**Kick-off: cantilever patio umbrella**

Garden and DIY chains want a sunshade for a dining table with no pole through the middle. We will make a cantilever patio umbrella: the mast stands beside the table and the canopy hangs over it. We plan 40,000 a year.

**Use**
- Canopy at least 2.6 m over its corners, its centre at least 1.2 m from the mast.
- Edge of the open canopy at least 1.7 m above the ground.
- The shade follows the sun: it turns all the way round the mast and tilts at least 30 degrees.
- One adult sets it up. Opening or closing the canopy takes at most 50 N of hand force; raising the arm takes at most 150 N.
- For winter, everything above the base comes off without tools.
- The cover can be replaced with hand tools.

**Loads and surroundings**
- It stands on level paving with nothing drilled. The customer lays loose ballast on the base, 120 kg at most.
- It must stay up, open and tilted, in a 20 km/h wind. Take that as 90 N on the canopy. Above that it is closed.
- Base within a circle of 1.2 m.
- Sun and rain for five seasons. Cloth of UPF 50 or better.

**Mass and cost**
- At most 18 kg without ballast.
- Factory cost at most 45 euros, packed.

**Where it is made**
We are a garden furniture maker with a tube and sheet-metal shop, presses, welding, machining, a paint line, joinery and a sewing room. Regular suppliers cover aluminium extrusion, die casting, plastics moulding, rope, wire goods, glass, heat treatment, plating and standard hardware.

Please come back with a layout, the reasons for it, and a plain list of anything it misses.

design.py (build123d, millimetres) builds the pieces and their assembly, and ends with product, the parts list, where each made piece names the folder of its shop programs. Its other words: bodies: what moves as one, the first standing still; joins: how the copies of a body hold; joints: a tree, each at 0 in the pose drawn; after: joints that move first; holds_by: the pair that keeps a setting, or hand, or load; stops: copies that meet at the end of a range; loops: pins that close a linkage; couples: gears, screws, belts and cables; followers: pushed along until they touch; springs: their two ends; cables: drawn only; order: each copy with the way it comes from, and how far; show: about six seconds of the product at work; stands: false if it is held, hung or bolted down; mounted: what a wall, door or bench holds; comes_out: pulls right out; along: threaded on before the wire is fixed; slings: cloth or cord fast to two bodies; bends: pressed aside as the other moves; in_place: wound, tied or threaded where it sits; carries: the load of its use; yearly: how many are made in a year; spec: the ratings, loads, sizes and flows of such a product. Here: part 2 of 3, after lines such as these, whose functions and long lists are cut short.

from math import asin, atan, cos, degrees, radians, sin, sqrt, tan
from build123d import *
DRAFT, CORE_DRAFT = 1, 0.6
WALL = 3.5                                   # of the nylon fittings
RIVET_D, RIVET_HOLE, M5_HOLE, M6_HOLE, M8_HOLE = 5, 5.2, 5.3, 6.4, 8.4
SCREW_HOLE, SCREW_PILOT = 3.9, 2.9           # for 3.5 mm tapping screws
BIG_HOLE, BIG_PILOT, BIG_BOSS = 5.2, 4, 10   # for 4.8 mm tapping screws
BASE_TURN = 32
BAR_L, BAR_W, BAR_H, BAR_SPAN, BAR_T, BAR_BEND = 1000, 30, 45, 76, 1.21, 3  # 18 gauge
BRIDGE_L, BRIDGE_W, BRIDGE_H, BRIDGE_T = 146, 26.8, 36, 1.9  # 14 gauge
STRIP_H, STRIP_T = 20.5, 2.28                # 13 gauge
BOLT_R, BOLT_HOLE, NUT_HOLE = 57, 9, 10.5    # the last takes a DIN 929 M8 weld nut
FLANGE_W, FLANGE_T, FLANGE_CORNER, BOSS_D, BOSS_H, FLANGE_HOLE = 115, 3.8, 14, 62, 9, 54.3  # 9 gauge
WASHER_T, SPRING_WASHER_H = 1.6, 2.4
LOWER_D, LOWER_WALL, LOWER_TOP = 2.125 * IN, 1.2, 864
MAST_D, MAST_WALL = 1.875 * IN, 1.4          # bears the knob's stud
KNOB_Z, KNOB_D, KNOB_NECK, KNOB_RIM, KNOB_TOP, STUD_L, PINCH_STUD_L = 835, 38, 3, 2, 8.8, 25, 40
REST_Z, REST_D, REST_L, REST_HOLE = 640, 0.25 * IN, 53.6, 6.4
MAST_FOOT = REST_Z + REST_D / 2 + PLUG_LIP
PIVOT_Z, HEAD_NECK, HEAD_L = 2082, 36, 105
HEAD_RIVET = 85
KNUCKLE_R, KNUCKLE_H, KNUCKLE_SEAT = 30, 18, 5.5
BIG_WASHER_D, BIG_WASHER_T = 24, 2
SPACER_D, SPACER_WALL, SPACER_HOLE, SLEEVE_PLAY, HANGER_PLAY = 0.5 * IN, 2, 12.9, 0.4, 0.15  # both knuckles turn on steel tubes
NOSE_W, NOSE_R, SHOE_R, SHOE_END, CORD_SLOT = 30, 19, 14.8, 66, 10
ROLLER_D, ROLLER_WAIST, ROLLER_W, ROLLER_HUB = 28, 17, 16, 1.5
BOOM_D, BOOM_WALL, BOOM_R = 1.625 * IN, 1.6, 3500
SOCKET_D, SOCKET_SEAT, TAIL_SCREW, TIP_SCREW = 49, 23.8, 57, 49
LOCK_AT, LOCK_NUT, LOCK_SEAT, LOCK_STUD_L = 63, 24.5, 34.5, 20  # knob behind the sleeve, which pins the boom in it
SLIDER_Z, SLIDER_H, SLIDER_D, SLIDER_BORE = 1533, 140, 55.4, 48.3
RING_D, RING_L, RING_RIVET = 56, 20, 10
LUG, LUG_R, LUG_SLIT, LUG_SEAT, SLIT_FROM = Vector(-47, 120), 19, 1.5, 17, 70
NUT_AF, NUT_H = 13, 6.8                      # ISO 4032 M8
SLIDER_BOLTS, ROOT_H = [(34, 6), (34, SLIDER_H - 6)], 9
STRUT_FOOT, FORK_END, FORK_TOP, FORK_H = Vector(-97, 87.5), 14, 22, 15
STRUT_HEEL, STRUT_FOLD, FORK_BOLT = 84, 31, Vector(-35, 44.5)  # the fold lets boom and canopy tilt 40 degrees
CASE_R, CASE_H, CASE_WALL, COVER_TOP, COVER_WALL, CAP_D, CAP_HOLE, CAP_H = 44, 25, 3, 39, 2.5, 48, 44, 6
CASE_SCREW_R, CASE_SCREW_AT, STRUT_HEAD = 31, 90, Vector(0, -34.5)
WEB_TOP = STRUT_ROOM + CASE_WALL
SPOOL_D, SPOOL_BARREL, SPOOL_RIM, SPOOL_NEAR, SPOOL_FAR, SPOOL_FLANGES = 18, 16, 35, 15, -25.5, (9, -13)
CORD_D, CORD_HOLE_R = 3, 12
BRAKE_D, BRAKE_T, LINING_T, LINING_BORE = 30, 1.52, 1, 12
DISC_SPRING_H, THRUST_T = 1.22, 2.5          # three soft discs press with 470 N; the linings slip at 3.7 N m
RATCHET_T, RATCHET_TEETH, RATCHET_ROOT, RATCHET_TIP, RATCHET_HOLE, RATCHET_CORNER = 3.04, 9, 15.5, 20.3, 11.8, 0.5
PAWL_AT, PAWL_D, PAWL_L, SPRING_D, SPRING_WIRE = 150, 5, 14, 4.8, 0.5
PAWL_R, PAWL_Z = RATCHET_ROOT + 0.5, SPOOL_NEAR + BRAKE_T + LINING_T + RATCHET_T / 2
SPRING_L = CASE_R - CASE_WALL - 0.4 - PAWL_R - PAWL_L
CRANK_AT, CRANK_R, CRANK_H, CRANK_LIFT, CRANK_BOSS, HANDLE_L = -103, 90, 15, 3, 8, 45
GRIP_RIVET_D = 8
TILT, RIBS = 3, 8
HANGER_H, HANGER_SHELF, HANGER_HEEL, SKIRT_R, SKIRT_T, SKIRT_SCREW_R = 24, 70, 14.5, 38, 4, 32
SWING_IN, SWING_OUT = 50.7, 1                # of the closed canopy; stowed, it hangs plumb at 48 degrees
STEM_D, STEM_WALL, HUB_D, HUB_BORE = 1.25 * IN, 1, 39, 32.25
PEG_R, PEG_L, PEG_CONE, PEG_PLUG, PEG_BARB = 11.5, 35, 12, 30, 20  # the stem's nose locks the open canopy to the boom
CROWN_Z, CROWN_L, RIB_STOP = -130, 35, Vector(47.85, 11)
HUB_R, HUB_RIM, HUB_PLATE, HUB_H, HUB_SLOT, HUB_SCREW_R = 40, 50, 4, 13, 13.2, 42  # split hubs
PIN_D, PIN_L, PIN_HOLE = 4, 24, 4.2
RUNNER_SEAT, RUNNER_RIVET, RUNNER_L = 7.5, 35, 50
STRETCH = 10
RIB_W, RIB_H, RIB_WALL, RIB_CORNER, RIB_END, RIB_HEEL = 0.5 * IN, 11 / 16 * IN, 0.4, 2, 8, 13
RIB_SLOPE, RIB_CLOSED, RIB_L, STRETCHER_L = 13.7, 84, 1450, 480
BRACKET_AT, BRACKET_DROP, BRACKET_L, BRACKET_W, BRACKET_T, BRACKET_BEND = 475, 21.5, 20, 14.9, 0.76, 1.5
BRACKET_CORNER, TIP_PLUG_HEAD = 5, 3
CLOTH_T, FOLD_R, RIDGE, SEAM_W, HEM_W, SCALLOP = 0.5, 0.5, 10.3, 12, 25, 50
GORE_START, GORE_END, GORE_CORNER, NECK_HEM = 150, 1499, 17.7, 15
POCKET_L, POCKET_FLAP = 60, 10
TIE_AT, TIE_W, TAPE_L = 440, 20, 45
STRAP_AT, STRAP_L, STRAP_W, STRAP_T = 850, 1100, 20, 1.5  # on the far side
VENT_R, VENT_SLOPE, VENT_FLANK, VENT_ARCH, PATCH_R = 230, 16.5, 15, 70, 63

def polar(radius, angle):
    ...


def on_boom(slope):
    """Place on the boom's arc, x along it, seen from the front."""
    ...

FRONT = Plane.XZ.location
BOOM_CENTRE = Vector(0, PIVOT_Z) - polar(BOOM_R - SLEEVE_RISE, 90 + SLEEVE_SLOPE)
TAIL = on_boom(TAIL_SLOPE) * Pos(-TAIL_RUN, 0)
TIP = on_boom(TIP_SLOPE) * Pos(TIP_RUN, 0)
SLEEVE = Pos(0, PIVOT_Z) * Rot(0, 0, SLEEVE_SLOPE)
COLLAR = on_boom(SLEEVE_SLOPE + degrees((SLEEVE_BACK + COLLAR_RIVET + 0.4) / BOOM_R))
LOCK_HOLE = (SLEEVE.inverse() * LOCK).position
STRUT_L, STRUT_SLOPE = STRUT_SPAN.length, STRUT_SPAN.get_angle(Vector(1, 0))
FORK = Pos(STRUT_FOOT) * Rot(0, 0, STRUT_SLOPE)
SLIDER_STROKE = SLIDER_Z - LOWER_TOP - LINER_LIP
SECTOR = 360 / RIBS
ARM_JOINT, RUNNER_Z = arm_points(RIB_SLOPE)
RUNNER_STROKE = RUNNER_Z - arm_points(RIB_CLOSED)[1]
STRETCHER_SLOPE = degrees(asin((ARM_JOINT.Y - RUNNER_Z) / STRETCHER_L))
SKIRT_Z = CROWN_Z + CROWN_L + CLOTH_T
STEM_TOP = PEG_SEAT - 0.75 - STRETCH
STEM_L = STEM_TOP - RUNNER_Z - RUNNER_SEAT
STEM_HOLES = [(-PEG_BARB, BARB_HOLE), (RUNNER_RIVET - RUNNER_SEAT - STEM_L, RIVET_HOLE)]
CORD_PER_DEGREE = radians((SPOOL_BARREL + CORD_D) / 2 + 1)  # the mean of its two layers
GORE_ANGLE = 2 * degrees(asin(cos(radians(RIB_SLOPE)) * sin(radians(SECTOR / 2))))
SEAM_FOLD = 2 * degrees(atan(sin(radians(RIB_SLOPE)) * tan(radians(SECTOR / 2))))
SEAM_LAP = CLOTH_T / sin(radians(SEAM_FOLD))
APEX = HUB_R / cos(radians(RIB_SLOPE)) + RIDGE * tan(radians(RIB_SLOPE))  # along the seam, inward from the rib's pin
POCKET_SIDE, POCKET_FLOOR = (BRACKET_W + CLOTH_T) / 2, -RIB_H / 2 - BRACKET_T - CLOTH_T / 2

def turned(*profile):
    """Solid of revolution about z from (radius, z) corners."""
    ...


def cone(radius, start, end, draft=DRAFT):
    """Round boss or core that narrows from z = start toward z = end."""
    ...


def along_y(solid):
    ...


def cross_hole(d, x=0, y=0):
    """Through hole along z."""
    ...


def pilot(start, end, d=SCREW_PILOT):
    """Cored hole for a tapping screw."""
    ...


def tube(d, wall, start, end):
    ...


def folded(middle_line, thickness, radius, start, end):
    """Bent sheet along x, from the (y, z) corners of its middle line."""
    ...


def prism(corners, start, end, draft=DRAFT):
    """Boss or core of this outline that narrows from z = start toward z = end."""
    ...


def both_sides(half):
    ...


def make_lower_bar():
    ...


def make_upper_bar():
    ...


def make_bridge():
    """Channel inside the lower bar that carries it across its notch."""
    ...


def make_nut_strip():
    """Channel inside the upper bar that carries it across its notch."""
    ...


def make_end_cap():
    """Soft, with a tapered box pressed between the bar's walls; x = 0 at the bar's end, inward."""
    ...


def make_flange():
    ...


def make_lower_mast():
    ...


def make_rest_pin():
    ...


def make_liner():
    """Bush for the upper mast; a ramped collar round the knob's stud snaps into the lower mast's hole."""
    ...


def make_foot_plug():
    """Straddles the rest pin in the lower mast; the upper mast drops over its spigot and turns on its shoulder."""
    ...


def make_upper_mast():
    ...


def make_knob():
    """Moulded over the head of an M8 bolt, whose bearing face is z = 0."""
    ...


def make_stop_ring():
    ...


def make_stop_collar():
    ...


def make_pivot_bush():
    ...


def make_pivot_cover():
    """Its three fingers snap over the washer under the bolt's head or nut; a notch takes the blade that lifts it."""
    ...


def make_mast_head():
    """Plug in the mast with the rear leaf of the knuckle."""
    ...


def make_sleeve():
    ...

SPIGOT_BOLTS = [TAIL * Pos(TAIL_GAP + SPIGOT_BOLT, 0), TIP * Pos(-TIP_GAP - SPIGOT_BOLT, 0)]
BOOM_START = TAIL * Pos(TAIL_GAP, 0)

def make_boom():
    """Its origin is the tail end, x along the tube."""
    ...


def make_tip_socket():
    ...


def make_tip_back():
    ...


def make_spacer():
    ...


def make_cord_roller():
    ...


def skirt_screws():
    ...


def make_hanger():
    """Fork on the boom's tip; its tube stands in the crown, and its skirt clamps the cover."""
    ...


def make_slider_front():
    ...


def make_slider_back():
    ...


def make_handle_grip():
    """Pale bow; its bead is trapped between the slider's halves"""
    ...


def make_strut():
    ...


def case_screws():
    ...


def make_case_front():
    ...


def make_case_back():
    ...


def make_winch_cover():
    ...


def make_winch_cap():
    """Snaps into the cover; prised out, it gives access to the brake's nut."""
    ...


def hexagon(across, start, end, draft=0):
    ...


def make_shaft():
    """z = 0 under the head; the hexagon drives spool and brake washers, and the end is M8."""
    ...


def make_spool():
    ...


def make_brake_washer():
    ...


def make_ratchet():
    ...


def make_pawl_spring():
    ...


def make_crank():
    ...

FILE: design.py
def make_crank_grip():
    bore = GRIP_RIVET_D / 2 + 0.15
    return turned((bore, 0), (7.2, 0), (8.4, HANDLE_L - 4), (8.3, HANDLE_L - 1.5), (7.2, HANDLE_L), (bore + 0.45, HANDLE_L))


# ---------- Canopy frame ----------

def make_stem():
    """z = 0 at its upper end."""
    with BuildPart() as stem:
        add(tube(STEM_D, STEM_WALL, -STEM_L, 0))
        for z, d in STEM_HOLES:
            with Locations(Plane.XZ * Pos(0, z)):
                Cylinder(d / 2, 2 * STEM_D, mode=Mode.SUBTRACT)
    return stem.part

def make_stem_nose():
    """Snaps into the stem's top, follows the cord into the hanger and ends in the shoe; the cord leaves by its tip."""
    rim, seat, tip = STEM_D / 2, STEM_D / 2 - STEM_WALL - 0.1, PEG_L + PEG_CONE
    with BuildPart() as nose:
        add(Pos(0, 0, -PEG_BARB) * along_y(cross_hole(RIVET_D)))
        add(cone(seat + 0.65, 3 - PEG_BARB, -PEG_BARB - 3, 9), mode=Mode.INTERSECT)
        add(turned((0, -PEG_PLUG), (seat - 0.3, -PEG_PLUG), (seat, 0), (rim, 0), (rim, 1), (PEG_R, 1 + rim - PEG_R), (PEG_R - 0.27, PEG_L),
                   (3.2, tip), (0, tip)))
        add(turned((0, -PEG_PLUG), (seat - 2.7, -PEG_PLUG), (seat - 3, -2), (PEG_R - 3.2, 3), (PEG_R - 3.6, PEG_L - 1), (CORD_D / 2 + 0.4, tip - 4),
                   (CORD_D / 2 + 0.4, tip), (0, tip)), mode=Mode.SUBTRACT)
    return nose.part


def hub_slots():
    return PolarLocations(HUB_R, RIBS, start_angle=SECTOR / 2)


def hub_screws():
    return PolarLocations(HUB_SCREW_R, 4, start_angle=SECTOR)


def hub_star():
    """Half of a hub: eight slots, each with half a seat for its pin in the face z = 0."""
    with BuildPart() as star:
        add(cone(HUB_RIM, 0, HUB_PLATE))
        with BuildSketch():
            with hub_slots():
                with Locations((-5.5, 0)):
                    Rectangle(28, HUB_SLOT + 6)
        extrude(amount=HUB_H - 3, taper=DRAFT)
        with BuildSketch():
            with hub_slots():
                Rectangle(2 * (HUB_R - HUB_D / 2) - 1, HUB_SLOT)
        extrude(amount=HUB_H, taper=-DRAFT, mode=Mode.SUBTRACT)
        with hub_slots():
            add(along_y(cone(PIN_D / 2 + 0.05, -PIN_L / 2 - 0.2, PIN_L / 2 + 0.2, 0)), mode=Mode.SUBTRACT)
    return star.part


def screwed_star():
    with BuildPart() as star:
        add(hub_star())
        with hub_screws():
            add(cone(4, 0, HUB_H))
            add(pilot(HUB_H, 0), mode=Mode.SUBTRACT)
    return star.part


def make_hub_cap():
    """Traps the pins, under the crown and under the runner; its mouth leads the stem in."""
    with BuildPart() as cap:
        add([hub_star(), cone(HUB_D / 2 + 0.2, 0, HUB_H)])
        add([cone(HUB_BORE / 2, 0, HUB_H, -CORE_DRAFT), cone(HUB_BORE / 2 + 2.3, HUB_H, HUB_H - 4, 35)], mode=Mode.SUBTRACT)
        with hub_screws():
            Hole(SCREW_HOLE / 2)
    return cap.part


def crown_ring():
    """Room inside the crown's rim."""
    return cone(RIB_STOP.X - RIB_STOP.Y * tan(radians(DRAFT)), 0, CROWN_L, -DRAFT)


def crown_notches():
    with BuildPart() as notches:
        with BuildSketch():
            with hub_slots():
                Rectangle(HUB_R / 2, HUB_SLOT + 0.5, align=(Align.MIN, Align.CENTER))
        extrude(amount=RIB_STOP.Y, taper=DRAFT)
        add(crown_ring(), mode=Mode.SUBTRACT)
    return notches.part


def make_crown():
    """Its rim carries the cover, and stops the folded ribs' heels 3 degrees short of dead centre."""
    with BuildPart() as crown:
        add(cone(RIB_STOP.X + WALL + 0.3, 0, CROWN_L))
        add(crown_ring(), mode=Mode.SUBTRACT)
        add([screwed_star(), cone(HUB_D / 2 + WALL + 0.3, 0, CROWN_L, CORE_DRAFT)])
        with skirt_screws():
            add(cone(BIG_BOSS / 2 + 0.2, 0, CROWN_L, CORE_DRAFT))
            add(pilot(CROWN_L, 0, BIG_PILOT), mode=Mode.SUBTRACT)
        add([crown_notches(), cone(HUB_D / 2 + 0.1, 0, CROWN_L, -CORE_DRAFT)], mode=Mode.SUBTRACT)
    return crown.part


def make_runner():
    """Carries the stem in its socket; the cord's knot lies under the socket's floor."""
    with BuildPart() as runner:
        add([screwed_star(), cone(HUB_D / 2 + RUNNER_RIVET * tan(radians(CORE_DRAFT)), 0, RUNNER_L, CORE_DRAFT)])
        add([cone(HUB_BORE / 2 - 0.05, RUNNER_SEAT, RUNNER_L, -CORE_DRAFT), cone(HUB_BORE / 2, 0, RUNNER_SEAT - WALL)], mode=Mode.SUBTRACT)
        add([cross_hole(CORD_D + 0.5), Pos(0, 0, RUNNER_RIVET) * along_y(cross_hole(RIVET_HOLE))], mode=Mode.SUBTRACT)
    return runner.part


def arm_tube(start, end, holes):
    """Rectangular tube along x with its hub pin at the origin."""
    with BuildPart() as arm:
        with BuildSketch(Plane.YZ.offset(start)):
            RectangleRounded(RIB_W, RIB_H, RIB_CORNER)
            RectangleRounded(RIB_W - 2 * RIB_WALL, RIB_H - 2 * RIB_WALL, RIB_CORNER - RIB_WALL, mode=Mode.SUBTRACT)
        extrude(amount=end - start)
        add([along_y(cross_hole(d, x)) for x, d in holes], mode=Mode.SUBTRACT)
    return arm.part


RIB_HOLES = [(0, PIN_HOLE), (BRACKET_AT, PIN_HOLE)]
STRETCHER_HOLES = [(0, PIN_HOLE), (STRETCHER_L, PIN_HOLE)]
BRACKET_LINE = both_sides([((BRACKET_W - BRACKET_T) / 2, z) for z in (-BRACKET_DROP - RIB_END, (RIB_H + BRACKET_T) / 2)])


def make_rib():
    return arm_tube(-RIB_HEEL, RIB_L, RIB_HOLES)


def make_stretcher():
    return arm_tube(-RIB_END, STRETCHER_L + RIB_END, STRETCHER_HOLES)


def make_rib_bracket():
    """Strap over the rib; the stretcher turns between its legs."""
    with BuildPart() as strap:
        add(folded(BRACKET_LINE, BRACKET_T, BRACKET_BEND, -BRACKET_L / 2, BRACKET_L / 2))
        fillet(strap.edges().filter_by(Axis.Y).group_by(Axis.Z)[0], BRACKET_CORNER)
        add([Pos(0, 0, z) * along_y(cross_hole(PIN_HOLE)) for z in (0, -BRACKET_DROP)], mode=Mode.SUBTRACT)
    return strap.part


def make_tip_plug():
    """Soft, with a barb all round; z along the rib, inward from its end."""
    w, h = RIB_W - 2 * RIB_WALL, RIB_H - 2 * RIB_WALL
    with BuildPart() as plug:
        with BuildSketch():
            RectangleRounded(RIB_H + 2 * BRACKET_T, BRACKET_W, RIB_CORNER + BRACKET_T)
        extrude(amount=-TIP_PLUG_HEAD)
        fillet(plug.edges().group_by(Axis.Z)[0], 1)
        with BuildSketch():
            RectangleRounded(h, w, RIB_CORNER - RIB_WALL)
        extrude(amount=12, taper=DRAFT)
        with BuildSketch(Plane.XY.offset(5)):
            RectangleRounded(h + 0.7, w + 0.7, RIB_CORNER - RIB_WALL + 0.35)
        extrude(amount=4, taper=10)
        with BuildSketch(Plane.XY.offset(-1)):
            RectangleRounded(h - 4, w - 4, 1)
        extrude(amount=13, taper=-DRAFT, mode=Mode.SUBTRACT)
        Hole(1.5)  # drains the rib
    return plug.part


# ---------- Cover ----------

def next_seam(x, y):
    return Vector(x, y).rotate(Axis.Z, -GORE_ANGLE)


def scallop(inset=0):
    """Start, middle and end of the hollow edge between two tips."""
    start = Vector(GORE_END - inset, -GORE_CORNER)
    return start, polar(start.dot(polar(1, -GORE_ANGLE / 2)) - SCALLOP, -GORE_ANGLE / 2), next_seam(GORE_END - inset, GORE_CORNER)


NECK = Rot(0, 0, -GORE_ANGLE / 2) * Pos(GORE_START * cos(radians(GORE_ANGLE / 2)), 0)  # middle of the gore's upper edge
NECK_END = next_seam(GORE_START - SEAM_LAP * tan(radians(GORE_ANGLE / 2)), SEAM_LAP)
NECK_HALF = GORE_START * sin(radians(GORE_ANGLE / 2)) - SEAM_W


def make_gore():
    """The origin is the canopy's apex, x along one seam; there its allowance laps over the next gore. Its upper edge is hemmed."""
    fold, turn = SEAM_LAP + CLOTH_T / 2 * tan(radians(SEAM_FOLD / 2)), FOLD_R + CLOTH_T / 2
    flap_end = Vector(fold, CLOTH_T / 2) + polar(SEAM_W, -SEAM_FOLD)
    with BuildPart() as gore:
        with BuildSketch():
            with BuildLine():
                ThreePointArc(*scallop())
                Polyline(scallop()[2], next_seam(GORE_END, SEAM_LAP), NECK_END, (GORE_START, 0), (GORE_END, 0), scallop()[0])
            make_face()
        extrude(amount=CLOTH_T)
        add(folded([(0, CLOTH_T / 2), (fold, CLOTH_T / 2), (flap_end.X, flap_end.Y)], CLOTH_T, FOLD_R, GORE_START, GORE_END))
        with BuildSketch(Plane(NECK * Plane.XZ.location)):
            with BuildLine():
                Line((1, CLOTH_T / 2), (0, CLOTH_T / 2))
                under = CenterArc((0, -FOLD_R), turn, 90, 180) @ 1
                Line(under, under + Vector(NECK_HEM, 0))
            trace(line_width=CLOTH_T)
        extrude(amount=NECK_HALF, both=True)
    return gore.part


def make_hem():
    """Facing sewn under the gore's curved edge."""
    outer, inner = scallop(), scallop(HEM_W)
    with BuildPart() as hem:
        with BuildSketch():
            with BuildLine():
                ThreePointArc(*outer)
                ThreePointArc(*inner)
                Line(outer[0], inner[0])
                Line(outer[2], inner[2])
            make_face()
        extrude(amount=CLOTH_T, dir=(0, 0, -1))
    return hem.part


def pocket_line():
    """Half of the pocket's middle line: flap under the gore, wall, floor."""
    half = radians(SEAM_FOLD / 2)
    return [(y, RIDGE - y * tan(half) - CLOTH_T / 2 / cos(half)) for y in (POCKET_SIDE + POCKET_FLAP, POCKET_SIDE)] + [(POCKET_SIDE, POCKET_FLOOR)]


POCKET_FOLD = FOLD_R + CLOTH_T
POCKET_END = [(-POCKET_FOLD, POCKET_FLOOR), (CLOTH_T / 2, POCKET_FLOOR), (CLOTH_T / 2, POCKET_FLOOR + 2)]
POCKET_EARS, EAR_TOP = both_sides([(POCKET_SIDE + CLOTH_T + 0.05, x) for x in (-POCKET_FLAP, CLOTH_T / 2)]), RIB_H / 2 - 1


def make_pocket():
    """Holds the rib's tip; x = 0 at the plug's end. The end's ears are sewn to the walls."""
    with BuildPart() as pocket:
        add(folded(both_sides(pocket_line()), CLOTH_T, FOLD_R, -POCKET_L, -POCKET_FOLD))
        add(folded(POCKET_END, CLOTH_T, FOLD_R, POCKET_FOLD - POCKET_SIDE, POCKET_SIDE - POCKET_FOLD), rotation=(0, 0, -90))
        add(Rot(0, 90, 0) * folded(POCKET_EARS, CLOTH_T, FOLD_R, -EAR_TOP, -POCKET_END[-1][1]))
    return pocket.part


def make_rib_tie():
    """Loop that holds a seam on its rib; one end is sewn, and the other has hook and loop"""
    return folded(both_sides(pocket_line()), CLOTH_T, FOLD_R, -TIE_W / 2, TIE_W / 2)


def make_vent_tape():
    """Sewn to the gore at its inner end and to the vent's corner at its outer; it turns over as the canopy folds."""
    with BuildPart() as tape:
        Box(TAPE_L, SEAM_W, CLOTH_T, align=(Align.MAX, Align.MAX, Align.MIN))
    return tape.part


def make_top_patch():
    """The vent's middle, clamped between crown and hanger."""
    with BuildPart() as patch:
        with BuildSketch():
            Circle(PATCH_R)
            Circle(HUB_D / 2 + 1, mode=Mode.SUBTRACT)
            with skirt_screws():
                Circle(BIG_HOLE / 2, mode=Mode.SUBTRACT)
        extrude(amount=CLOTH_T)
    return patch.part


# A vent panel has its origin at the vent's apex and x along its crest.
VENT_FALL = tan(radians(VENT_FLANK))
VENT_SPREAD = cos(radians(VENT_SLOPE)) / (1 / tan(radians(SECTOR / 2)) + VENT_FALL * sin(radians(VENT_SLOPE)))
VENT_HALF = VENT_R * sin(radians(SECTOR / 2))
VENT_END = VENT_HALF / VENT_SPREAD
VENT_Z = ((RIDGE + 2 * CLOTH_T) / cos(radians(RIB_SLOPE)) + (HUB_R - VENT_R) * tan(radians(RIB_SLOPE)) + CLOTH_T / 2
          - (Rot(0, VENT_SLOPE, 0) * Pos(VENT_END, VENT_HALF, -VENT_HALF * VENT_FALL)).position.Z)
VENT_CREST = VENT_ARCH + CLOTH_T - (VENT_ARCH + CLOTH_T / 2) / cos(radians(VENT_FLANK))

VENT_START = (VENT_Z + VENT_CREST * cos(radians(VENT_SLOPE)) - CROWN_L) / sin(radians(VENT_SLOPE))
VENT_EDGE = [(VENT_START, SEAM_LAP - VENT_START * VENT_SPREAD), (VENT_END, SEAM_LAP - VENT_HALF), (VENT_END, VENT_HALF),
             (VENT_END - 2 * SEAM_W, VENT_HALF + SEAM_W * (1 - 2 * VENT_SPREAD)), (VENT_START, VENT_START * VENT_SPREAD + SEAM_W)]


def make_vent_panel():
    """Arches between two seams, so that air leaves under it; its allowance runs on under the next panel."""
    with BuildPart() as panel:
        add(folded([(-VENT_R, -VENT_R * VENT_FALL), (0, 0), (VENT_R, -VENT_R * VENT_FALL)], CLOTH_T, VENT_ARCH, 0, 2 * VENT_R))
        add(prism(VENT_EDGE, -VENT_R, 1, 0), mode=Mode.INTERSECT)
    return panel.part


# ---------- Standard parts ----------

def hex_bolt(length):
    """ISO 4017 M8."""
    with BuildPart() as bolt:
        add([hexagon(13, 0, 5.3), cone(4, -length, 0, 0)])
    return bolt.part


def nut(d, across, height, collar=0):
    """Hexagon nut; a locknut has a collar."""
    with BuildPart() as body:
        add(hexagon(across, 0, height))
        if collar:
            add(cone(0.47 * across, height, height + collar, 20))
        Hole(d / 2)
    return body.part


def weld_nut():
    """DIN 929 M8, with its centring collar below z = 0."""
    with BuildPart() as body:
        add([hexagon(14, 0, 5.6), cone(5.2, -0.9, 0, 0)])
        Hole(4)
    return body.part


def washer(bore, d, thickness):
    return tube(d, (d - bore) / 2, 0, thickness)


def dome(d, height):
    with BuildPart() as head:
        with BuildSketch(Plane.XZ):
            with BuildLine():
                Polyline((0, height), (0, 0), (d / 2, 0))
                RadiusArc((d / 2, 0), (0, height), -(d**2 / 4 + height**2) / (2 * height))
            make_face()
        revolve(axis=Axis.Z)
    return head.part


def rivet(d, grip):
    with BuildPart() as body:
        add([cone(d / 2, -grip, 0, 0), dome(1.75 * d, 0.6 * d), Pos(0, 0, -grip) * Rot(180, 0, 0) * dome(1.75 * d, 0.6 * d)])
    return body.part


def button_screw(d, length, head):
    """ISO 7380."""
    with BuildPart() as screw:
        add([dome(head, 0.55 * d), cone(d / 2, -length, 0, 0)])
        add(hexagon(d - 2, 0.2 * d, d), mode=Mode.SUBTRACT)
    return screw.part


def tapping_screw(length, d=3.5):
    """Pan head."""
    return turned((0, -length), (0.1 * d, -length), (d / 2, 0.8 * d - length), (d / 2, 0), (0.95 * d, 0), (0.95 * d, 0.48 * d), (0.64 * d, 0.83 * d),
                  (0, 0.83 * d))


def dowel(d, length, chamfer):
    return turned((0, 0), (d / 2 - chamfer, 0), (d / 2, chamfer), (d / 2, length - chamfer), (d / 2 - chamfer, length), (0, length))


def strap():
    """Hook and loop; sewn on at its middle, it ties the closed canopy."""
    with BuildPart() as tape:
        Box(STRAP_L, STRAP_W, STRAP_T, align=(Align.CENTER, Align.CENTER, Align.MIN))
    return tape.part


def dished(bore, d, thickness, height):
    """Disc spring or conical washer, at its squeezed height."""
    return turned((d / 2, 0), (d / 2, thickness), (bore / 2, height), (bore / 2, height - thickness))


def in_series(height, upturned):
    """Places of dished springs that lie rim to rim and bore to bore."""
    return [Pos(0, 0, (i + 1) * height) * FLIP if over else Pos(0, 0, i * height) for i, over in enumerate(upturned)]


# ---------- Places ----------

FLIP, BEHIND = Rot(180, 0, 0), Rot(0, 180, 0)
BASE = Rot(0, 0, BASE_TURN)

BOLTS = [BASE * Rot(0, 0, 90 * i) * Pos(BOLT_R, 0, BAR_H) for i in range(4)]
BAR_ENDS = [BASE * Rot(0, 0, 90 * i) * Pos(-BAR_L / 2, 0) for i in range(4)]  # x inward; lower and upper bar in turn
MAST_KNOB = Pos(-MAST_D / 2 - STUD_L, 0, KNOB_Z) * Rot(0, -90, 0)
SLIDER = FRONT * Pos(0, SLIDER_Z)
SLIDER_KNOB = SLIDER * Pos(LUG) * Pos(0, 0, LUG_SEAT + WASHER_T + KNOB_NECK)
STRUT = SLIDER * FORK
HEAD = FRONT * Pos(0, PIVOT_Z)
SLEEVE_NUT = FRONT * SLEEVE * Pos(LOCK_HOLE) * FLIP * Pos(0, 0, LOCK_NUT)
SLEEVE_KNOB = SLEEVE_NUT * Pos(0, 0, LOCK_SEAT - LOCK_NUT + KNOB_NECK)
WINCH, NOSE = FRONT * TAIL, FRONT * TIP
STRUT_BOLTS = [(STRUT, FORK_H), (WINCH * Pos(STRUT_HEAD), WEB_TOP), (SLIDER * Pos(FORK_BOLT), FORK_H)]
DRIVE = WINCH * Rot(0, 0, CRANK_AT)
CRANK = DRIVE * Pos(0, 0, SPOOL_FAR) * FLIP
PAWL = WINCH * Rot(0, 0, PAWL_AT) * Pos(PAWL_R, 0, PAWL_Z) * Rot(0, 90, 0)
BRAKE_TOP = SPOOL_NEAR + 2 * (BRAKE_T + LINING_T) + RATCHET_T
THRUST = DRIVE * Pos(0, 0, BRAKE_TOP + 3 * DISC_SPRING_H)
HANGER = FRONT * Pos(TIP.position) * Rot(0, 0, TILT)
CANOPY = HANGER * FRONT.inverse()
LEAVES = [HEAD * Pos(0, 0, SLEEVE_PLAY), HEAD * BEHIND, *[HANGER * side * Pos(0, 0, NOSE_W / 2 + HANGER_PLAY) for side in (Pos(), BEHIND)]]
CROWN, RUNNER, STEM = [CANOPY * Pos(0, 0, z) for z in (CROWN_Z, RUNNER_Z, STEM_TOP)]
SPOKES = [Rot(0, 0, (i + 0.5) * SECTOR) for i in range(RIBS)]
RIB_PLACES = [CROWN * spoke * Pos(HUB_R, 0) * Rot(0, RIB_SLOPE, 0) for spoke in SPOKES]
STRETCHER_PLACES = [RUNNER * spoke * Pos(HUB_R, 0) * Rot(0, -STRETCHER_SLOPE, 0) for spoke in SPOKES]
GORES = [rib * Pos(-APEX, 0, RIDGE) * Rot(SEAM_FOLD / 2, 0, 0) for rib in RIB_PLACES]
VENTS = [CROWN * Rot(0, 0, i * SECTOR) * Pos(0, 0, VENT_Z) * Rot(0, VENT_SLOPE, 0) for i in range(RIBS)]

if __name__ == "__main__":
    base_nut, end_cap, knob, cover = weld_nut(), make_end_cap(), make_knob(), make_pivot_cover()
    small_washer, big_washer = washer(8.4, 16, WASHER_T), washer(8.4, BIG_WASHER_D, BIG_WASHER_T)
    spring_washer, disc_spring = dished(8.4, 18, 2, SPRING_WASHER_H), dished(12.2, 25, 0.7, DISC_SPRING_H)
    m8_nut, m8_locknut, m6_locknut, m5_locknut = nut(8, NUT_AF, NUT_H), nut(8, NUT_AF, NUT_H, 2.4), nut(6, 10, 5.2, 1.8), nut(5, 8, 4.7, 1.5)
    base_bolt, strut_bolt, slider_bolt, spigot_bolt = hex_bolt(20), button_screw(6, 40, 10.5), button_screw(5, 25, 9.5), button_screw(5, 50, 9.5)
    case_screw, hub_screw, neck_screw, skirt_screw = tapping_screw(30), tapping_screw(16), tapping_screw(38, 4.8), tapping_screw(19, 4.8)
    brake_washer, lining = make_brake_washer(), washer(LINING_BORE, BRAKE_D, LINING_T)
    hub_cap, hub_pin, arm_rivet = make_hub_cap(), cone(PIN_D / 2, 0, PIN_L, 0), rivet(PIN_D, BRACKET_W)
    rib, stretcher, bracket, tip_plug = make_rib(), make_stretcher(), make_rib_bracket(), make_tip_plug()
    gore, hem, pocket, tie, vent_panel, vent_tape = make_gore(), make_hem(), make_pocket(), make_rib_tie(), make_vent_panel(), make_vent_tape()
    on_washer = Pos(0, 0, KNUCKLE_SEAT + BIG_WASHER_T)
    assembly = Compound(children=[
        BASE * make_lower_bar(),  # Lower bar-1
        BASE * Rot(0, 0, 90) * make_upper_bar(),  # Upper bar-1
        BASE * make_bridge(),  # Bridge-1
        BASE * Rot(0, 0, 90) * make_nut_strip(),  # Nut strip-1
        *[place * end_cap for place in BAR_ENDS],  # End cap
        *[place * Pos(0, 0, -BAR_T - t) * FLIP * base_nut for place, t in zip(BOLTS, 2 * (BRIDGE_T, STRIP_T))],  # Weld nut
        Pos(-LOWER_D / 2, 0, KNOB_Z) * Rot(0, -90, 0) * m8_nut,  # Mast nut-1
        BASE * Pos(0, 0, BAR_H) * make_flange(),  # Flange-1
        *[place * Pos(0, 0, FLANGE_T) * spring_washer for place in BOLTS],  # Spring washer
        *[place * Pos(0, 0, FLANGE_T + SPRING_WASHER_H) * base_bolt for place in BOLTS],  # Base bolt
        Pos(0, 0, BAR_H) * make_lower_mast(),  # Lower mast-1
        FRONT * Pos(0, REST_Z) * make_rest_pin(),  # Rest pin-1
        Pos(0, 0, MAST_FOOT) * make_foot_plug(),  # Foot plug-1
        Pos(0, 0, LOWER_TOP) * make_liner(),  # Liner-1
        *[place * knob for place in (MAST_KNOB, SLIDER_KNOB, SLEEVE_KNOB)],  # Knob
        MAST_KNOB * hex_bolt(STUD_L),  # Knob stud-1
        SLIDER_KNOB * hex_bolt(PINCH_STUD_L),  # Pinch stud-1
        SLEEVE_KNOB * hex_bolt(LOCK_STUD_L),  # Sleeve stud-1
        Pos(0, 0, MAST_FOOT) * make_upper_mast(),  # Upper mast-1
        Pos(0, 0, SLIDER_Z + SLIDER_H + RING_RIVET) * make_stop_ring(),  # Stop ring-1
        SLIDER * Pos(0, SLIDER_H + RING_RIVET, RING_D / 2) * rivet(RIVET_D, RING_D),  # Ring rivet-1
        HEAD * make_mast_head(),  # Mast head-1
        HEAD * Pos(0, -HEAD_RIVET, MAST_D / 2) * rivet(RIVET_D, MAST_D),  # Head rivet-1
        SLIDER * make_slider_front(),  # Slider front-1
        SLIDER * make_slider_back(),  # Slider back-1
        SLIDER * make_handle_grip(),  # Handle grip-1
        *[SLIDER * Pos(x, y, ROOT_H) * slider_bolt for x, y in SLIDER_BOLTS],  # Slider bolt
        *[SLIDER * Pos(x, y, -ROOT_H) * FLIP * m5_locknut for x, y in SLIDER_BOLTS],  # Slider nut
        SLIDER * Pos(LUG) * Pos(0, 0, LUG_SEAT) * small_washer,  # Washer-1
        SLIDER * Pos(LUG) * Pos(0, 0, -LUG_SEAT) * m8_nut,  # Pinch nut-1
        STRUT * make_strut(),  # Strut-1
        *[place * Pos(0, 0, z) * strut_bolt for place, z in STRUT_BOLTS],  # Strut bolt
        *[place * Pos(0, 0, -z) * FLIP * m6_locknut for place, z in STRUT_BOLTS],  # Strut nut
        FRONT * SLEEVE * make_sleeve(),  # Sleeve-1
        SLEEVE_NUT * m8_nut,  # Sleeve nut-1
        HEAD * Pos(0, 0, -KNUCKLE_SEAT) * make_pivot_bush(),  # Pivot bush-1
        *[leaf * Pos(0, 0, KNUCKLE_SEAT) * big_washer for leaf in LEAVES],  # Pivot washer
        LEAVES[0] * on_washer * hex_bolt(25),  # Sleeve bolt-1
        LEAVES[2] * on_washer * hex_bolt(55),  # Hanger bolt-1
        *[leaf * on_washer * m8_locknut for leaf in LEAVES[1::2]],  # Locknut
        *[leaf * cover for leaf in LEAVES],  # Pivot cover
        FRONT * BOOM_START * make_boom(),  # Boom-1
        FRONT * COLLAR * Rot(0, -90, 0) * Rot(0, 0, 90) * make_stop_collar(),  # Stop collar-1
        FRONT * COLLAR * Pos(0, 0, SOCKET_D / 2) * rivet(RIVET_D, SOCKET_D),  # Boom rivet-1
        *[FRONT * place * Pos(0, 0, BOOM_D / 2) * spigot_bolt for place in SPIGOT_BOLTS],  # Spigot bolt
        *[FRONT * place * FLIP * Pos(0, 0, BOOM_D / 2) * m5_locknut for place in SPIGOT_BOLTS],  # Spigot nut
        *[place * Pos(x, 0, SOCKET_SEAT) * neck_screw for place, x in ((WINCH, TAIL_SCREW), (NOSE, -TIP_SCREW))],  # Neck screw
        WINCH * make_case_front(),  # Case front-1
        WINCH * make_case_back(),  # Case back-1
        WINCH * make_winch_cover(),  # Winch cover-1
        WINCH * make_winch_cap(),  # Winch cap-1
        *[WINCH * place * Pos(0, 0, -CASE_WALL) * FLIP * case_screw for place in case_screws()],  # Case screw
        DRIVE * Pos(0, 0, SPOOL_FAR - CRANK_H) * make_shaft(),  # Shaft-1
        DRIVE * make_spool(),  # Spool-1
        *[DRIVE * Pos(0, 0, z) * brake_washer for z in (SPOOL_NEAR, BRAKE_TOP - BRAKE_T)],  # Brake washer
        *[DRIVE * Pos(0, 0, z) * lining for z in (SPOOL_NEAR + BRAKE_T, PAWL_Z + RATCHET_T / 2)],  # Brake lining
        WINCH * Rot(0, 0, PAWL_AT) * Pos(0, 0, PAWL_Z - RATCHET_T / 2) * make_ratchet(),  # Ratchet-1
        *[DRIVE * Pos(0, 0, BRAKE_TOP) * place * disc_spring for place in in_series(DISC_SPRING_H, (False, True, False))],  # Disc spring
        THRUST * washer(13, 24, THRUST_T),  # Thrust washer-1
        THRUST * Pos(0, 0, THRUST_T) * small_washer,  # Washer-2
        THRUST * Pos(0, 0, THRUST_T + WASHER_T) * m8_locknut,  # Locknut-3
        PAWL * dowel(PAWL_D, PAWL_L, 0.8),  # Pawl pin-1
        PAWL * Pos(0, 0, PAWL_L) * make_pawl_spring(),  # Pawl spring-1
        CRANK * make_crank(),  # Crank-1
        CRANK * Pos(CRANK_R, 0, CRANK_H + 0.25) * make_crank_grip(),  # Crank grip-1
        CRANK * Pos(CRANK_R, 0, CRANK_H + HANDLE_L + 0.5) * rivet(GRIP_RIVET_D, HANDLE_L + CRANK_BOSS + 0.5),  # Grip rivet-1
        NOSE * make_tip_socket(),  # Tip socket-1
        NOSE * make_tip_back(),  # Tip socket back-1
        NOSE * make_spacer(),  # Spacer-1
        NOSE * make_cord_roller(),  # Cord roller-1
        HANGER * make_hanger(),  # Hanger-1
        *[CANOPY * place * Pos(0, 0, SKIRT_Z + SKIRT_T) * skirt_screw for place in skirt_screws()],  # Skirt screw
        CROWN * make_crown(),  # Crown-1
        RUNNER * make_runner(),  # Runner-1
        STEM * make_stem(),  # Stem-1
        STEM * make_stem_nose(),  # Stem nose-1
        RUNNER * FRONT * Pos(0, RUNNER_RIVET, HUB_D / 2) * rivet(RIVET_D, HUB_D),  # Stem rivet-1
        *[hub * FLIP * hub_cap for hub in (CROWN, RUNNER)],  # Hub cap
        *[hub * FLIP * place * Pos(0, 0, HUB_PLATE) * hub_screw for hub in (CROWN, RUNNER) for place in hub_screws()],  # Hub screw
        *[arm * FRONT * Pos(0, 0, -PIN_L / 2) * hub_pin for arm in RIB_PLACES + STRETCHER_PLACES],  # Hub pin
        *[place * rib for place in RIB_PLACES],  # Rib
        *[place * stretcher for place in STRETCHER_PLACES],  # Stretcher
        *[place * Pos(BRACKET_AT, 0) * bracket for place in RIB_PLACES],  # Rib bracket
        *[place * FRONT * Pos(BRACKET_AT, y, BRACKET_W / 2) * arm_rivet for y in (0, -BRACKET_DROP) for place in RIB_PLACES],  # Arm rivet
        *[place * Pos(RIB_L, 0) * Rot(0, -90, 0) * tip_plug for place in RIB_PLACES],  # Tip plug
        *[place * Pos(RIB_L + TIP_PLUG_HEAD, 0) * pocket for place in RIB_PLACES],  # Pocket
        *[place * Pos(TIE_AT, 0) * tie for place in RIB_PLACES],  # Rib tie
        *[place * gore for place in GORES],  # Gore
        *[place * hem for place in GORES],  # Hem
        GORES[2] * Pos(STRAP_AT, -STRAP_W / 2, CLOTH_T) * strap(),  # Strap-1
        *[place * Pos(VENT_R / cos(radians(RIB_SLOPE)), 0, CLOTH_T) * vent_tape for place in GORES],  # Vent tape
        *[place * vent_panel for place in VENTS],  # Vent panel

        CROWN * Pos(0, 0, CROWN_L) * make_top_patch(),  # Top patch-1
    ])


def copies(name, *numbers):
    return [f"{name}-{n}" for n in numbers]


def at(place, x=0, y=0, z=0):
    return list((place * Pos(x, y, z)).position)


def way(place, x=0, y=0, z=0):
    return list((place * Pos(x, y, z)).position - place.position)


def put(names, direction=None, travel=60):
    step = {"put": [names] if isinstance(names, str) else names}
    return {**step, "from": direction, "travel": travel} if direction else step


def hinge(name, on, place, **more):
    """Turns the body of the same name about the place's z axis."""
    return {"name": name, "type": "hinge", "on": on, "moves": name, "at": at(place), "axis": way(place, z=1), **more}


def screw(name, on, place, travel):
    """A knob whose M8 stud leaves its nut after this travel."""
    return hinge(name, on, place, type="screw", pitch=1.25, range=[0, 360 * travel / 1.25], comes_out=True)


def made(material, finish, *names):
    return {name: {"folder": name.lower().replace(" ", "_"), "material": material, "finish": finish} for name in names}


def bought(name, material, **more):
    return {"bought": name, "material": material, **more}


UP, DOWN, NEAR, FAR = [0, 0, 1], [0, 0, -1], [0, -1, 0], [0, 1, 0]
OVER, UNDER = way(CANOPY, z=1), way(CANOPY, z=-1)
ARMS = range(1, RIBS + 1)
BLACK, PALE, BEIGE = "#1c1c1e plastic", "#cfc9ba plastic", "#d3c7ae fabric"
CLOSED = RUNNER_STROKE / CORD_PER_DEGREE     # degrees of the crank
OVER_BOSS = (BIG_BOSS + CORD_D) / 2 + 0.2
KNOBS = [("Knob stud-1", MAST_KNOB), ("Pinch stud-1", SLIDER_KNOB), ("Sleeve stud-1", SLEEVE_KNOB)]
RELEASED = {"crank": -CLOSED, "slider knob": 360, "sleeve knob": 1080}

product = {
    "name": "Cantilever patio umbrella, 3 m",
    "yearly": 40000,
    "pieces": {
        **made("mild steel S235", "black paint", "Lower bar", "Upper bar", "Bridge", "Nut strip", "Flange", "Lower mast", "Rest pin",
               "Upper mast", "Strut", "Boom", "Stem", "Rib", "Stretcher"),
        **made("steel DC01", "black paint", "Rib bracket"),
        **made("steel DC01", "zinc steel", "Ratchet"),
        **made("mild steel S235", "zinc steel", "Spacer", "Pivot bush"),
        **made("cold-heading steel C10C", "zinc steel", "Shaft"),
        **made("stainless steel 304", "stainless steel", "Pawl spring", "Brake washer"),
        **made("PA6-GF30", BLACK, "Knob", "Stop ring", "Stop collar", "Mast head", "Sleeve", "Slider front", "Slider back", "Case front",
               "Case back", "Crank", "Tip socket", "Tip socket back", "Hanger", "Crown", "Runner", "Hub cap"),
        **made("PP", BLACK, "Liner", "Foot plug", "Winch cap", "Crank grip"),
        **made("TPE", BLACK, "Tip plug", "End cap"),
        **made("PP", PALE, "Pivot cover"),  # a UV-stabilised grade
        **made("ASA", PALE, "Winch cover", "Handle grip"),
        **made("acetal (POM)", "white plastic", "Spool", "Cord roller"),
        **made("acetal (POM)", BLACK, "Stem nose"),
        **made("fabric", BEIGE, "Gore", "Hem", "Pocket", "Rib tie", "Vent panel", "Vent tape", "Top patch"),  # polyester, UPF 50+
        "Strap": bought(f"hook-and-loop strap {STRAP_W} x {STRAP_L}", "fabric", finish=BEIGE),
        "Weld nut": bought("weld nut DIN 929 M8", "mild steel S235", finish="black paint",
                           threads=[{"male": False, "d": 8, "pitch": 1.25, "from": [0, 0, -0.9], "to": [0, 0, 5.6]}]),
        "Mast nut": {"bought": "ISO4032 M8", "finish": "black paint"},
        "Pivot washer": bought("large washer ISO 7093 M8", "mild steel S235", finish="zinc steel"),
        "Disc spring": bought("disc spring DIN 2093 C 25 x 12.2 x 0.7", "spring steel", finish="zinc steel"),  # 1.6 high when free
        "Brake lining": bought(f"friction washer {LINING_BORE} x {BRAKE_D} x {LINING_T}", "phenolic laminate", finish="brown plastic"),

        "Spring washer": bought("conical spring washer DIN 6796 M8", "spring steel", finish="zinc steel"),  # 2.6 high when free
        "Washer": {"bought": "ISO7089 M8"},
        "Thrust washer": {"bought": "ISO7089 M12"},
        "Base bolt": {"bought": "ISO4017 M8x20"},
        "Knob stud": {"bought": f"ISO4017 M8x{STUD_L}"},
        "Pinch stud": {"bought": f"ISO4017 M8x{PINCH_STUD_L}"},
        "Sleeve stud": {"bought": f"ISO4017 M8x{LOCK_STUD_L}"},
        "Sleeve bolt": {"bought": "ISO4017 M8x25"},
        "Hanger bolt": {"bought": "ISO4017 M8x55"},
        "Locknut": {"bought": "ISO7040 M8"},
        "Pinch nut": {"bought": "ISO4032 M8"},
        "Sleeve nut": {"bought": "ISO4032 M8"},
        "Strut bolt": {"bought": "ISO7380 M6x40", "finish": "black paint"},
        "Strut nut": {"bought": "ISO7040 M6"},
        "Slider bolt": {"bought": "ISO7380 M5x25", "finish": "black paint"},
        "Slider nut": {"bought": "ISO7040 M5"},
        "Spigot bolt": {"bought": "ISO7380 M5x50", "finish": "black paint"},
        "Spigot nut": {"bought": "ISO7040 M5"},
        "Neck screw": {"bought": "TAPPING 4.8x38"},
        "Skirt screw": {"bought": "TAPPING 4.8x19", "finish": "black paint"},
        "Case screw": {"bought": "TAPPING 3.5x30"},
        "Hub screw": {"bought": "TAPPING 3.5x16"},
        "Hub pin": {"bought": f"ISO2338 {PIN_D}x{PIN_L}", "finish": "stainless steel"},
        "Pawl pin": bought(f"hardened dowel pin ISO 8734 {PAWL_D} x {PAWL_L}", "stainless steel 420", finish="stainless steel"),
        "Ring rivet": {"bought": f"RIVET 5x{RING_D}"},
        "Head rivet": {"bought": f"RIVET 5x{MAST_D:g}", "finish": "black paint"},
        "Boom rivet": {"bought": f"RIVET 5x{SOCKET_D}"},
        "Stem rivet": {"bought": f"RIVET 5x{HUB_D}", "finish": "black paint"},
        "Grip rivet": {"bought": f"RIVET {GRIP_RIVET_D}x{HANDLE_L + CRANK_BOSS + 0.5}"},
        "Arm rivet": {"bought": f"RIVET 4x{BRACKET_W}"},
    },
    "bodies": {
        "base": ["Lower bar-1"],
        "mast knob": ["Knob-1", "Knob stud-1"],
        "mast": ["Upper mast-1", "Stop ring-1", "Ring rivet-1", "Mast head-1", "Head rivet-1", "Pivot bush-1", "Sleeve bolt-1", "Locknut-1",
                 *copies("Pivot washer", 1, 2), *copies("Pivot cover", 1, 2)],
        "slider": ["Slider front-1", "Slider back-1", "Handle grip-1", *copies("Slider bolt", 1, 2), *copies("Slider nut", 1, 2), "Washer-1",
                   "Pinch nut-1", *copies("Strut bolt", 1, 3), *copies("Strut nut", 1, 3)],
        "slider knob": ["Knob-2", "Pinch stud-1"],
        "strut": ["Strut-1"],
        "sleeve": ["Sleeve-1", "Sleeve nut-1"],
        "sleeve knob": ["Knob-3", "Sleeve stud-1"],
        "boom": ["Boom-1", "Stop collar-1", "Boom rivet-1", "Case front-1", "Case back-1", "Winch cover-1", "Winch cap-1",
                 *copies("Case screw", 1, 2, 3), "Strut bolt-2", "Strut nut-2", "Pawl spring-1", "Tip socket-1", "Tip socket back-1",
                 *copies("Neck screw", 1, 2), *copies("Spigot bolt", 1, 2), *copies("Spigot nut", 1, 2)],
        "crank": ["Crank-1", "Shaft-1", "Spool-1", *copies("Brake washer", 1, 2), *copies("Brake lining", 1, 2), *copies("Disc spring", 1, 2, 3),
                  "Thrust washer-1", "Washer-2", "Locknut-3", "Grip rivet-1"],
        "grip": ["Crank grip-1"],
        "ratchet": ["Ratchet-1"],
        "pawl": ["Pawl pin-1"],
        "roller": ["Cord roller-1"],
        "hanger": ["Hanger-1", "Spacer-1", "Hanger bolt-1", "Locknut-2", *copies("Pivot washer", 3, 4), *copies("Pivot cover", 3, 4),
                   *copies("Skirt screw", 1, 2), "Top patch-1", *copies("Vent panel", *ARMS), "Crown-1", "Hub cap-1", *copies("Hub screw", 1, 2, 3, 4),
                   *copies("Hub pin", *ARMS)],
        "runner": ["Runner-1", "Stem-1", "Stem nose-1", "Stem rivet-1", "Hub cap-2", *copies("Hub screw", 5, 6, 7, 8),
                   *[f"Hub pin-{RIBS + i}" for i in ARMS]],
        **{f"rib {i}": [f"{name}-{i}" for name in ("Rib", "Rib bracket", "Arm rivet", "Tip plug", "Pocket", "Rib tie", "Gore", "Hem", "Vent tape")]
           + [f"Arm rivet-{RIBS + i}"] + ["Strap-1"] * (i == 3) for i in ARMS},
        **{f"stretcher {i}": [f"Stretcher-{i}"] for i in ARMS},
    },
    "joins": [
        # MIG welds on the lower mast, spot and projection welds in the bars
        *[[name, "Lower mast-1", "weld"] for name in ("Flange-1", "Rest pin-1", "Mast nut-1")],
        *[[f"Weld nut-{i}", "Bridge-1" if i % 2 else "Nut strip-1", "weld"] for i in (1, 2, 3, 4)], ["Nut strip-1", "Upper bar-1", "weld"],
        *[[f"End cap-{i}", "Lower bar-1" if i % 2 else "Upper bar-1", "press"] for i in (1, 2, 3, 4)],
        ["Foot plug-1", "Rest pin-1", "rests"],
        ["Liner-1", "Lower mast-1", "snap"], ["Stem nose-1", "Stem-1", "snap"], ["Winch cap-1", "Winch cover-1", "snap"],
        ["Pinch nut-1", "Slider back-1", "press"], ["Sleeve nut-1", "Sleeve-1", "press"],
        *[[f"Knob-{i}", stud, "overmould"] for i, (stud, _) in enumerate(KNOBS, 1)],
        *[[f"Pivot cover-{i}", f"Pivot washer-{i}", "snap"] for i in (1, 2, 3, 4)],
        *[[f"Tip plug-{i}", f"Rib-{i}", "press"] for i in ARMS],
        ["Strap-1", "Gore-3", "sew"],
        *[[f"{name}-{i}", f"Gore-{i}", "sew"] for i in ARMS for name in ("Pocket", "Hem", "Rib tie", "Vent tape")],
        *[[f"Pocket-{i}", f"Hem-{i}", "sew"] for i in ARMS],
        *[[f"Vent panel-{i}", other, "sew"] for i in ARMS for other in (f"Vent tape-{i}", "Top patch-1")],
        *[[f"{name}-{i}", f"{other}-{i % RIBS + 1}", "sew"] for i in ARMS
          for name, other in (("Gore", "Gore"), ("Pocket", "Gore"), ("Pocket", "Hem"), ("Vent panel", "Vent panel"))],
    ],
    "joints": [
        screw("mast knob", "base", MAST_KNOB, 10),
        hinge("mast", "base", Pos(0, 0, LOWER_TOP), after={"mast knob": 360}, lifts_off=True, holds_by=["Knob stud-1", "Upper mast-1"]),
        # With the boom pinned in its sleeve, 290 mm of the slider tilt the open canopy 40 degrees; with the boom free, its stroke stows the closed one.
        {"name": "slider", "type": "slide", "on": "mast", "moves": "slider", "at": at(SLIDER, y=SLIDER_H / 2), "axis": UP,
         "range": [-SLIDER_STROKE, 0], "after": {**RELEASED, "strut": 0}, "holds_by": ["Slider front-1", "Upper mast-1"]},
        screw("slider knob", "slider", SLIDER_KNOB, 8.2),
        # While the boom is free, its weight holds the strut's heel against the socket's roof.
        hinge("strut", "slider", STRUT, range=[-STRUT_FOLD, 0], after={**RELEASED, "slider": -300}, holds_by="load"),
        hinge("sleeve", "mast", HEAD),
        screw("sleeve knob", "sleeve", SLEEVE_KNOB, 13.8),
        # The curved boom slides through the sleeve, and so turns about its arc's centre; the strut and the sleeve's stud keep it from rolling.
        hinge("boom", "sleeve", FRONT * Pos(BOOM_CENTRE)),
        # The linings slip on the standing ratchet to pay out, and take it along to wind in.
        hinge("crank", "boom", WINCH, range=[-CLOSED, STRETCH / CORD_PER_DEGREE], holds_by=["Brake lining-1", "Ratchet-1"]),
        hinge("grip", "crank", CRANK * Pos(CRANK_R, 0, CRANK_H)),
        hinge("ratchet", "boom", WINCH * Pos(0, 0, PAWL_Z), holds_by=["Pawl pin-1", "Ratchet-1"]),  # turns one way only
        {"name": "pawl", "type": "slide", "on": "boom", "moves": "pawl", "at": at(PAWL), "axis": way(PAWL, z=1), "range": [0, 4]},
        hinge("roller", "boom", NOSE),
        # Closed, the canopy hangs plumb by its weight; as it opens, the stem's nose enters the shoe and locks it square to the boom.
        hinge("hanger", "boom", HANGER, range=[-SWING_IN, SWING_OUT], after={**RELEASED, "slider": -300, "strut": 0}, holds_by="load"),
        # The stem comes out of the hanger, but the runner stays on its cord and stretchers
        {"name": "runner", "type": "slide", "on": "hanger", "moves": "runner", "at": at(RUNNER), "axis": OVER, "range": [-RUNNER_STROKE, STRETCH],
         "comes_out": True},
        *[hinge(f"rib {i}", "hanger", place * FRONT) for i, place in zip(ARMS, RIB_PLACES)],
        *[hinge(f"stretcher {i}", "runner", place * FRONT) for i, place in zip(ARMS, STRETCHER_PLACES)],
    ],
    "loops": [
        {"between": ["strut", "boom"], "at": at(STRUT, STRUT_L), "axis": NEAR},
        *[{"between": [f"stretcher {i}", f"rib {i}"], "at": at(place, STRETCHER_L), "axis": way(place, y=1)} for i, place in zip(ARMS, STRETCHER_PLACES)],
    ],
    "stops": [
        {"joint": "slider", "at": 0, "between": ["Slider front-1", "Stop ring-1"]},
        {"joint": "slider", "at": -SLIDER_STROKE, "between": ["Slider front-1", "Liner-1"]},
        *[{"joint": "strut", "at": end, "between": ["Strut-1", "Slider front-1"]} for end in (-STRUT_FOLD, 0)],
        {"joint": "hanger", "at": -SWING_IN, "between": ["Crown-1", "Boom-1"]},
        {"joint": "hanger", "at": SWING_OUT, "between": ["Hanger-1", "Tip socket-1"]},
        {"joint": "runner", "at": STRETCH, "between": ["Stem nose-1", "Hanger-1"]},
        {"joint": "runner", "at": -RUNNER_STROKE, "between": ["Rib-1", "Crown-1"]},
    ],
    "couples": [{"follows": "runner", "drive": "crank", "ratio": CORD_PER_DEGREE, "cable": True, "drum": "Spool-1"}],
    "followers": [{"joint": "pawl", "between": ["Pawl pin-1", "Ratchet-1"], "toward": -1}],
    "springs": [{"copy": "Pawl spring-1", "from": ["pawl", at(PAWL, z=PAWL_L)], "to": ["boom", at(PAWL, z=PAWL_L + SPRING_L)]}],
    "slings": [[f"{name}-{i}", f"rib {i}", f"rib {(i - 2) % RIBS + 1}"] for i in ARMS for name in ("Gore", "Hem")]
              + [[f"Vent panel-{i}", "hanger", f"rib {i}"] for i in ARMS],
    # Stowed, the boom's end brushes the vent's cloth aside.
    "bends": [[cloth, other] for cloth in ("Top patch-1", *copies("Vent panel", 4, 5, 6)) for other in ("Boom-1", "Tip socket-1", "Tip socket back-1")],
    "cables": [{"d": CORD_D, "finish": "white plastic", "through": [
        ["crank", at(DRIVE, 0, CORD_HOLE_R, SPOOL_FLANGES[1]), NEAR],
        ["boom", at(WINCH, SPOOL_RIM / 2, (SPOOL_BARREL + CORD_D) / 2), way(WINCH, 1)],
        ["boom", at(FRONT * SPIGOT_BOLTS[0], y=OVER_BOSS), way(WINCH, 1, -0.05)],
        *[["boom", at(FRONT * on_boom(slope), y=BOOM_WALL + CORD_D - BOOM_D / 2), way(FRONT * on_boom(slope), 1)] for slope in (22, 16, 9)],
        ["boom", at(FRONT * SPIGOT_BOLTS[1], y=OVER_BOSS), way(NOSE, 1, 0.05)],
        ["boom", at(NOSE, 0, (ROLLER_WAIST + CORD_D) / 2), way(NOSE, 1)],
        ["hanger", at(HANGER, (ROLLER_WAIST + CORD_D) / 2), UNDER],
        ["runner", at(STEM, z=PEG_L + PEG_CONE), UNDER],
        ["runner", at(RUNNER, (RIVET_D + CORD_D) / 2 + 0.2, 0, RUNNER_RIVET), UNDER],
        ["runner", at(RUNNER, z=RUNNER_SEAT - WALL), UNDER]]}],
    # The cover is sewn whole on the bench and then drawn over the frame, and the cord is knotted before the case is shut
    "order": [
        {"group": "bridge", "steps": [put("Bridge-1"), put(copies("Weld nut", 1, 3), DOWN)]},
        {"group": "upper bar", "steps": [put("Nut strip-1"), put(copies("Weld nut", 2, 4), DOWN), put("Upper bar-1", UP),
                                         *[put(f"End cap-{i}", way(BAR_ENDS[i - 1], -1)) for i in (2, 4)]]},
        {"group": "foot", "steps": [put("Flange-1"), put("Lower mast-1", UP), put("Rest pin-1", NEAR), put("Mast nut-1", [-1, 0, 0]),
                                    put("Foot plug-1", UP, 280), put("Liner-1", UP)]},
        *[{"group": f"knob {i}", "steps": [put(stud), put(f"Knob-{i}", way(place, z=1))]} for i, (stud, place) in enumerate(KNOBS, 1)],
        {"group": "runner", "steps": [put("Runner-1"), put("Stem-1", OVER), put("Stem rivet-1", NEAR), put("Stem nose-1", OVER)]},
        {"group": "canopy", "steps": [
            put("Crown-1"),
            *[step for i, rib in zip(ARMS, RIB_PLACES) for step in (
                {"group": f"rib {i}", "steps": [put(f"Rib-{i}"), put(f"Rib bracket-{i}", way(rib, z=1)), put(f"Arm rivet-{i}", way(rib, y=1)),
                                                put(f"Tip plug-{i}", way(rib, 1)), put(f"Hub pin-{i}", way(rib, y=1))]},
                put(f"@rib {i}", UNDER, 100))],
            put("Hub cap-1", UNDER, 100), put(copies("Hub screw", 1, 2, 3, 4), UNDER), put("@runner", UNDER, 150),
            *[step for i, arm in zip(ARMS, STRETCHER_PLACES) for step in (
                {"group": f"stretcher {i}", "steps": [put(f"Stretcher-{i}"), put(f"Hub pin-{RIBS + i}", way(arm, y=1))]},
                put(f"@stretcher {i}", UNDER, 100), put(f"Arm rivet-{RIBS + i}", way(arm, y=1)))],
            put("Hub cap-2", UNDER), put(copies("Hub screw", 5, 6, 7, 8), UNDER),
            *[put(f"Pocket-{i}", way(rib, 1), 100) for i, rib in zip(ARMS, RIB_PLACES)],
            *[put(f"Gore-{i}", way(gore, *polar(1, -GORE_ANGLE / 2)), 1500) for i, gore in zip(ARMS, GORES)],
            put(copies("Hem", *ARMS), UNDER), {"put": copies("Rib tie", *ARMS), "in_place": "tied"}, put(["Strap-1", *copies("Vent tape", *ARMS)], OVER),
            *[put(f"Vent panel-{i}", way(vent, 1), 250) for i, vent in zip(ARMS, VENTS)],
            put("Top patch-1", OVER), put("Hanger-1", OVER, 100), put(copies("Skirt screw", 1, 2), OVER)]},
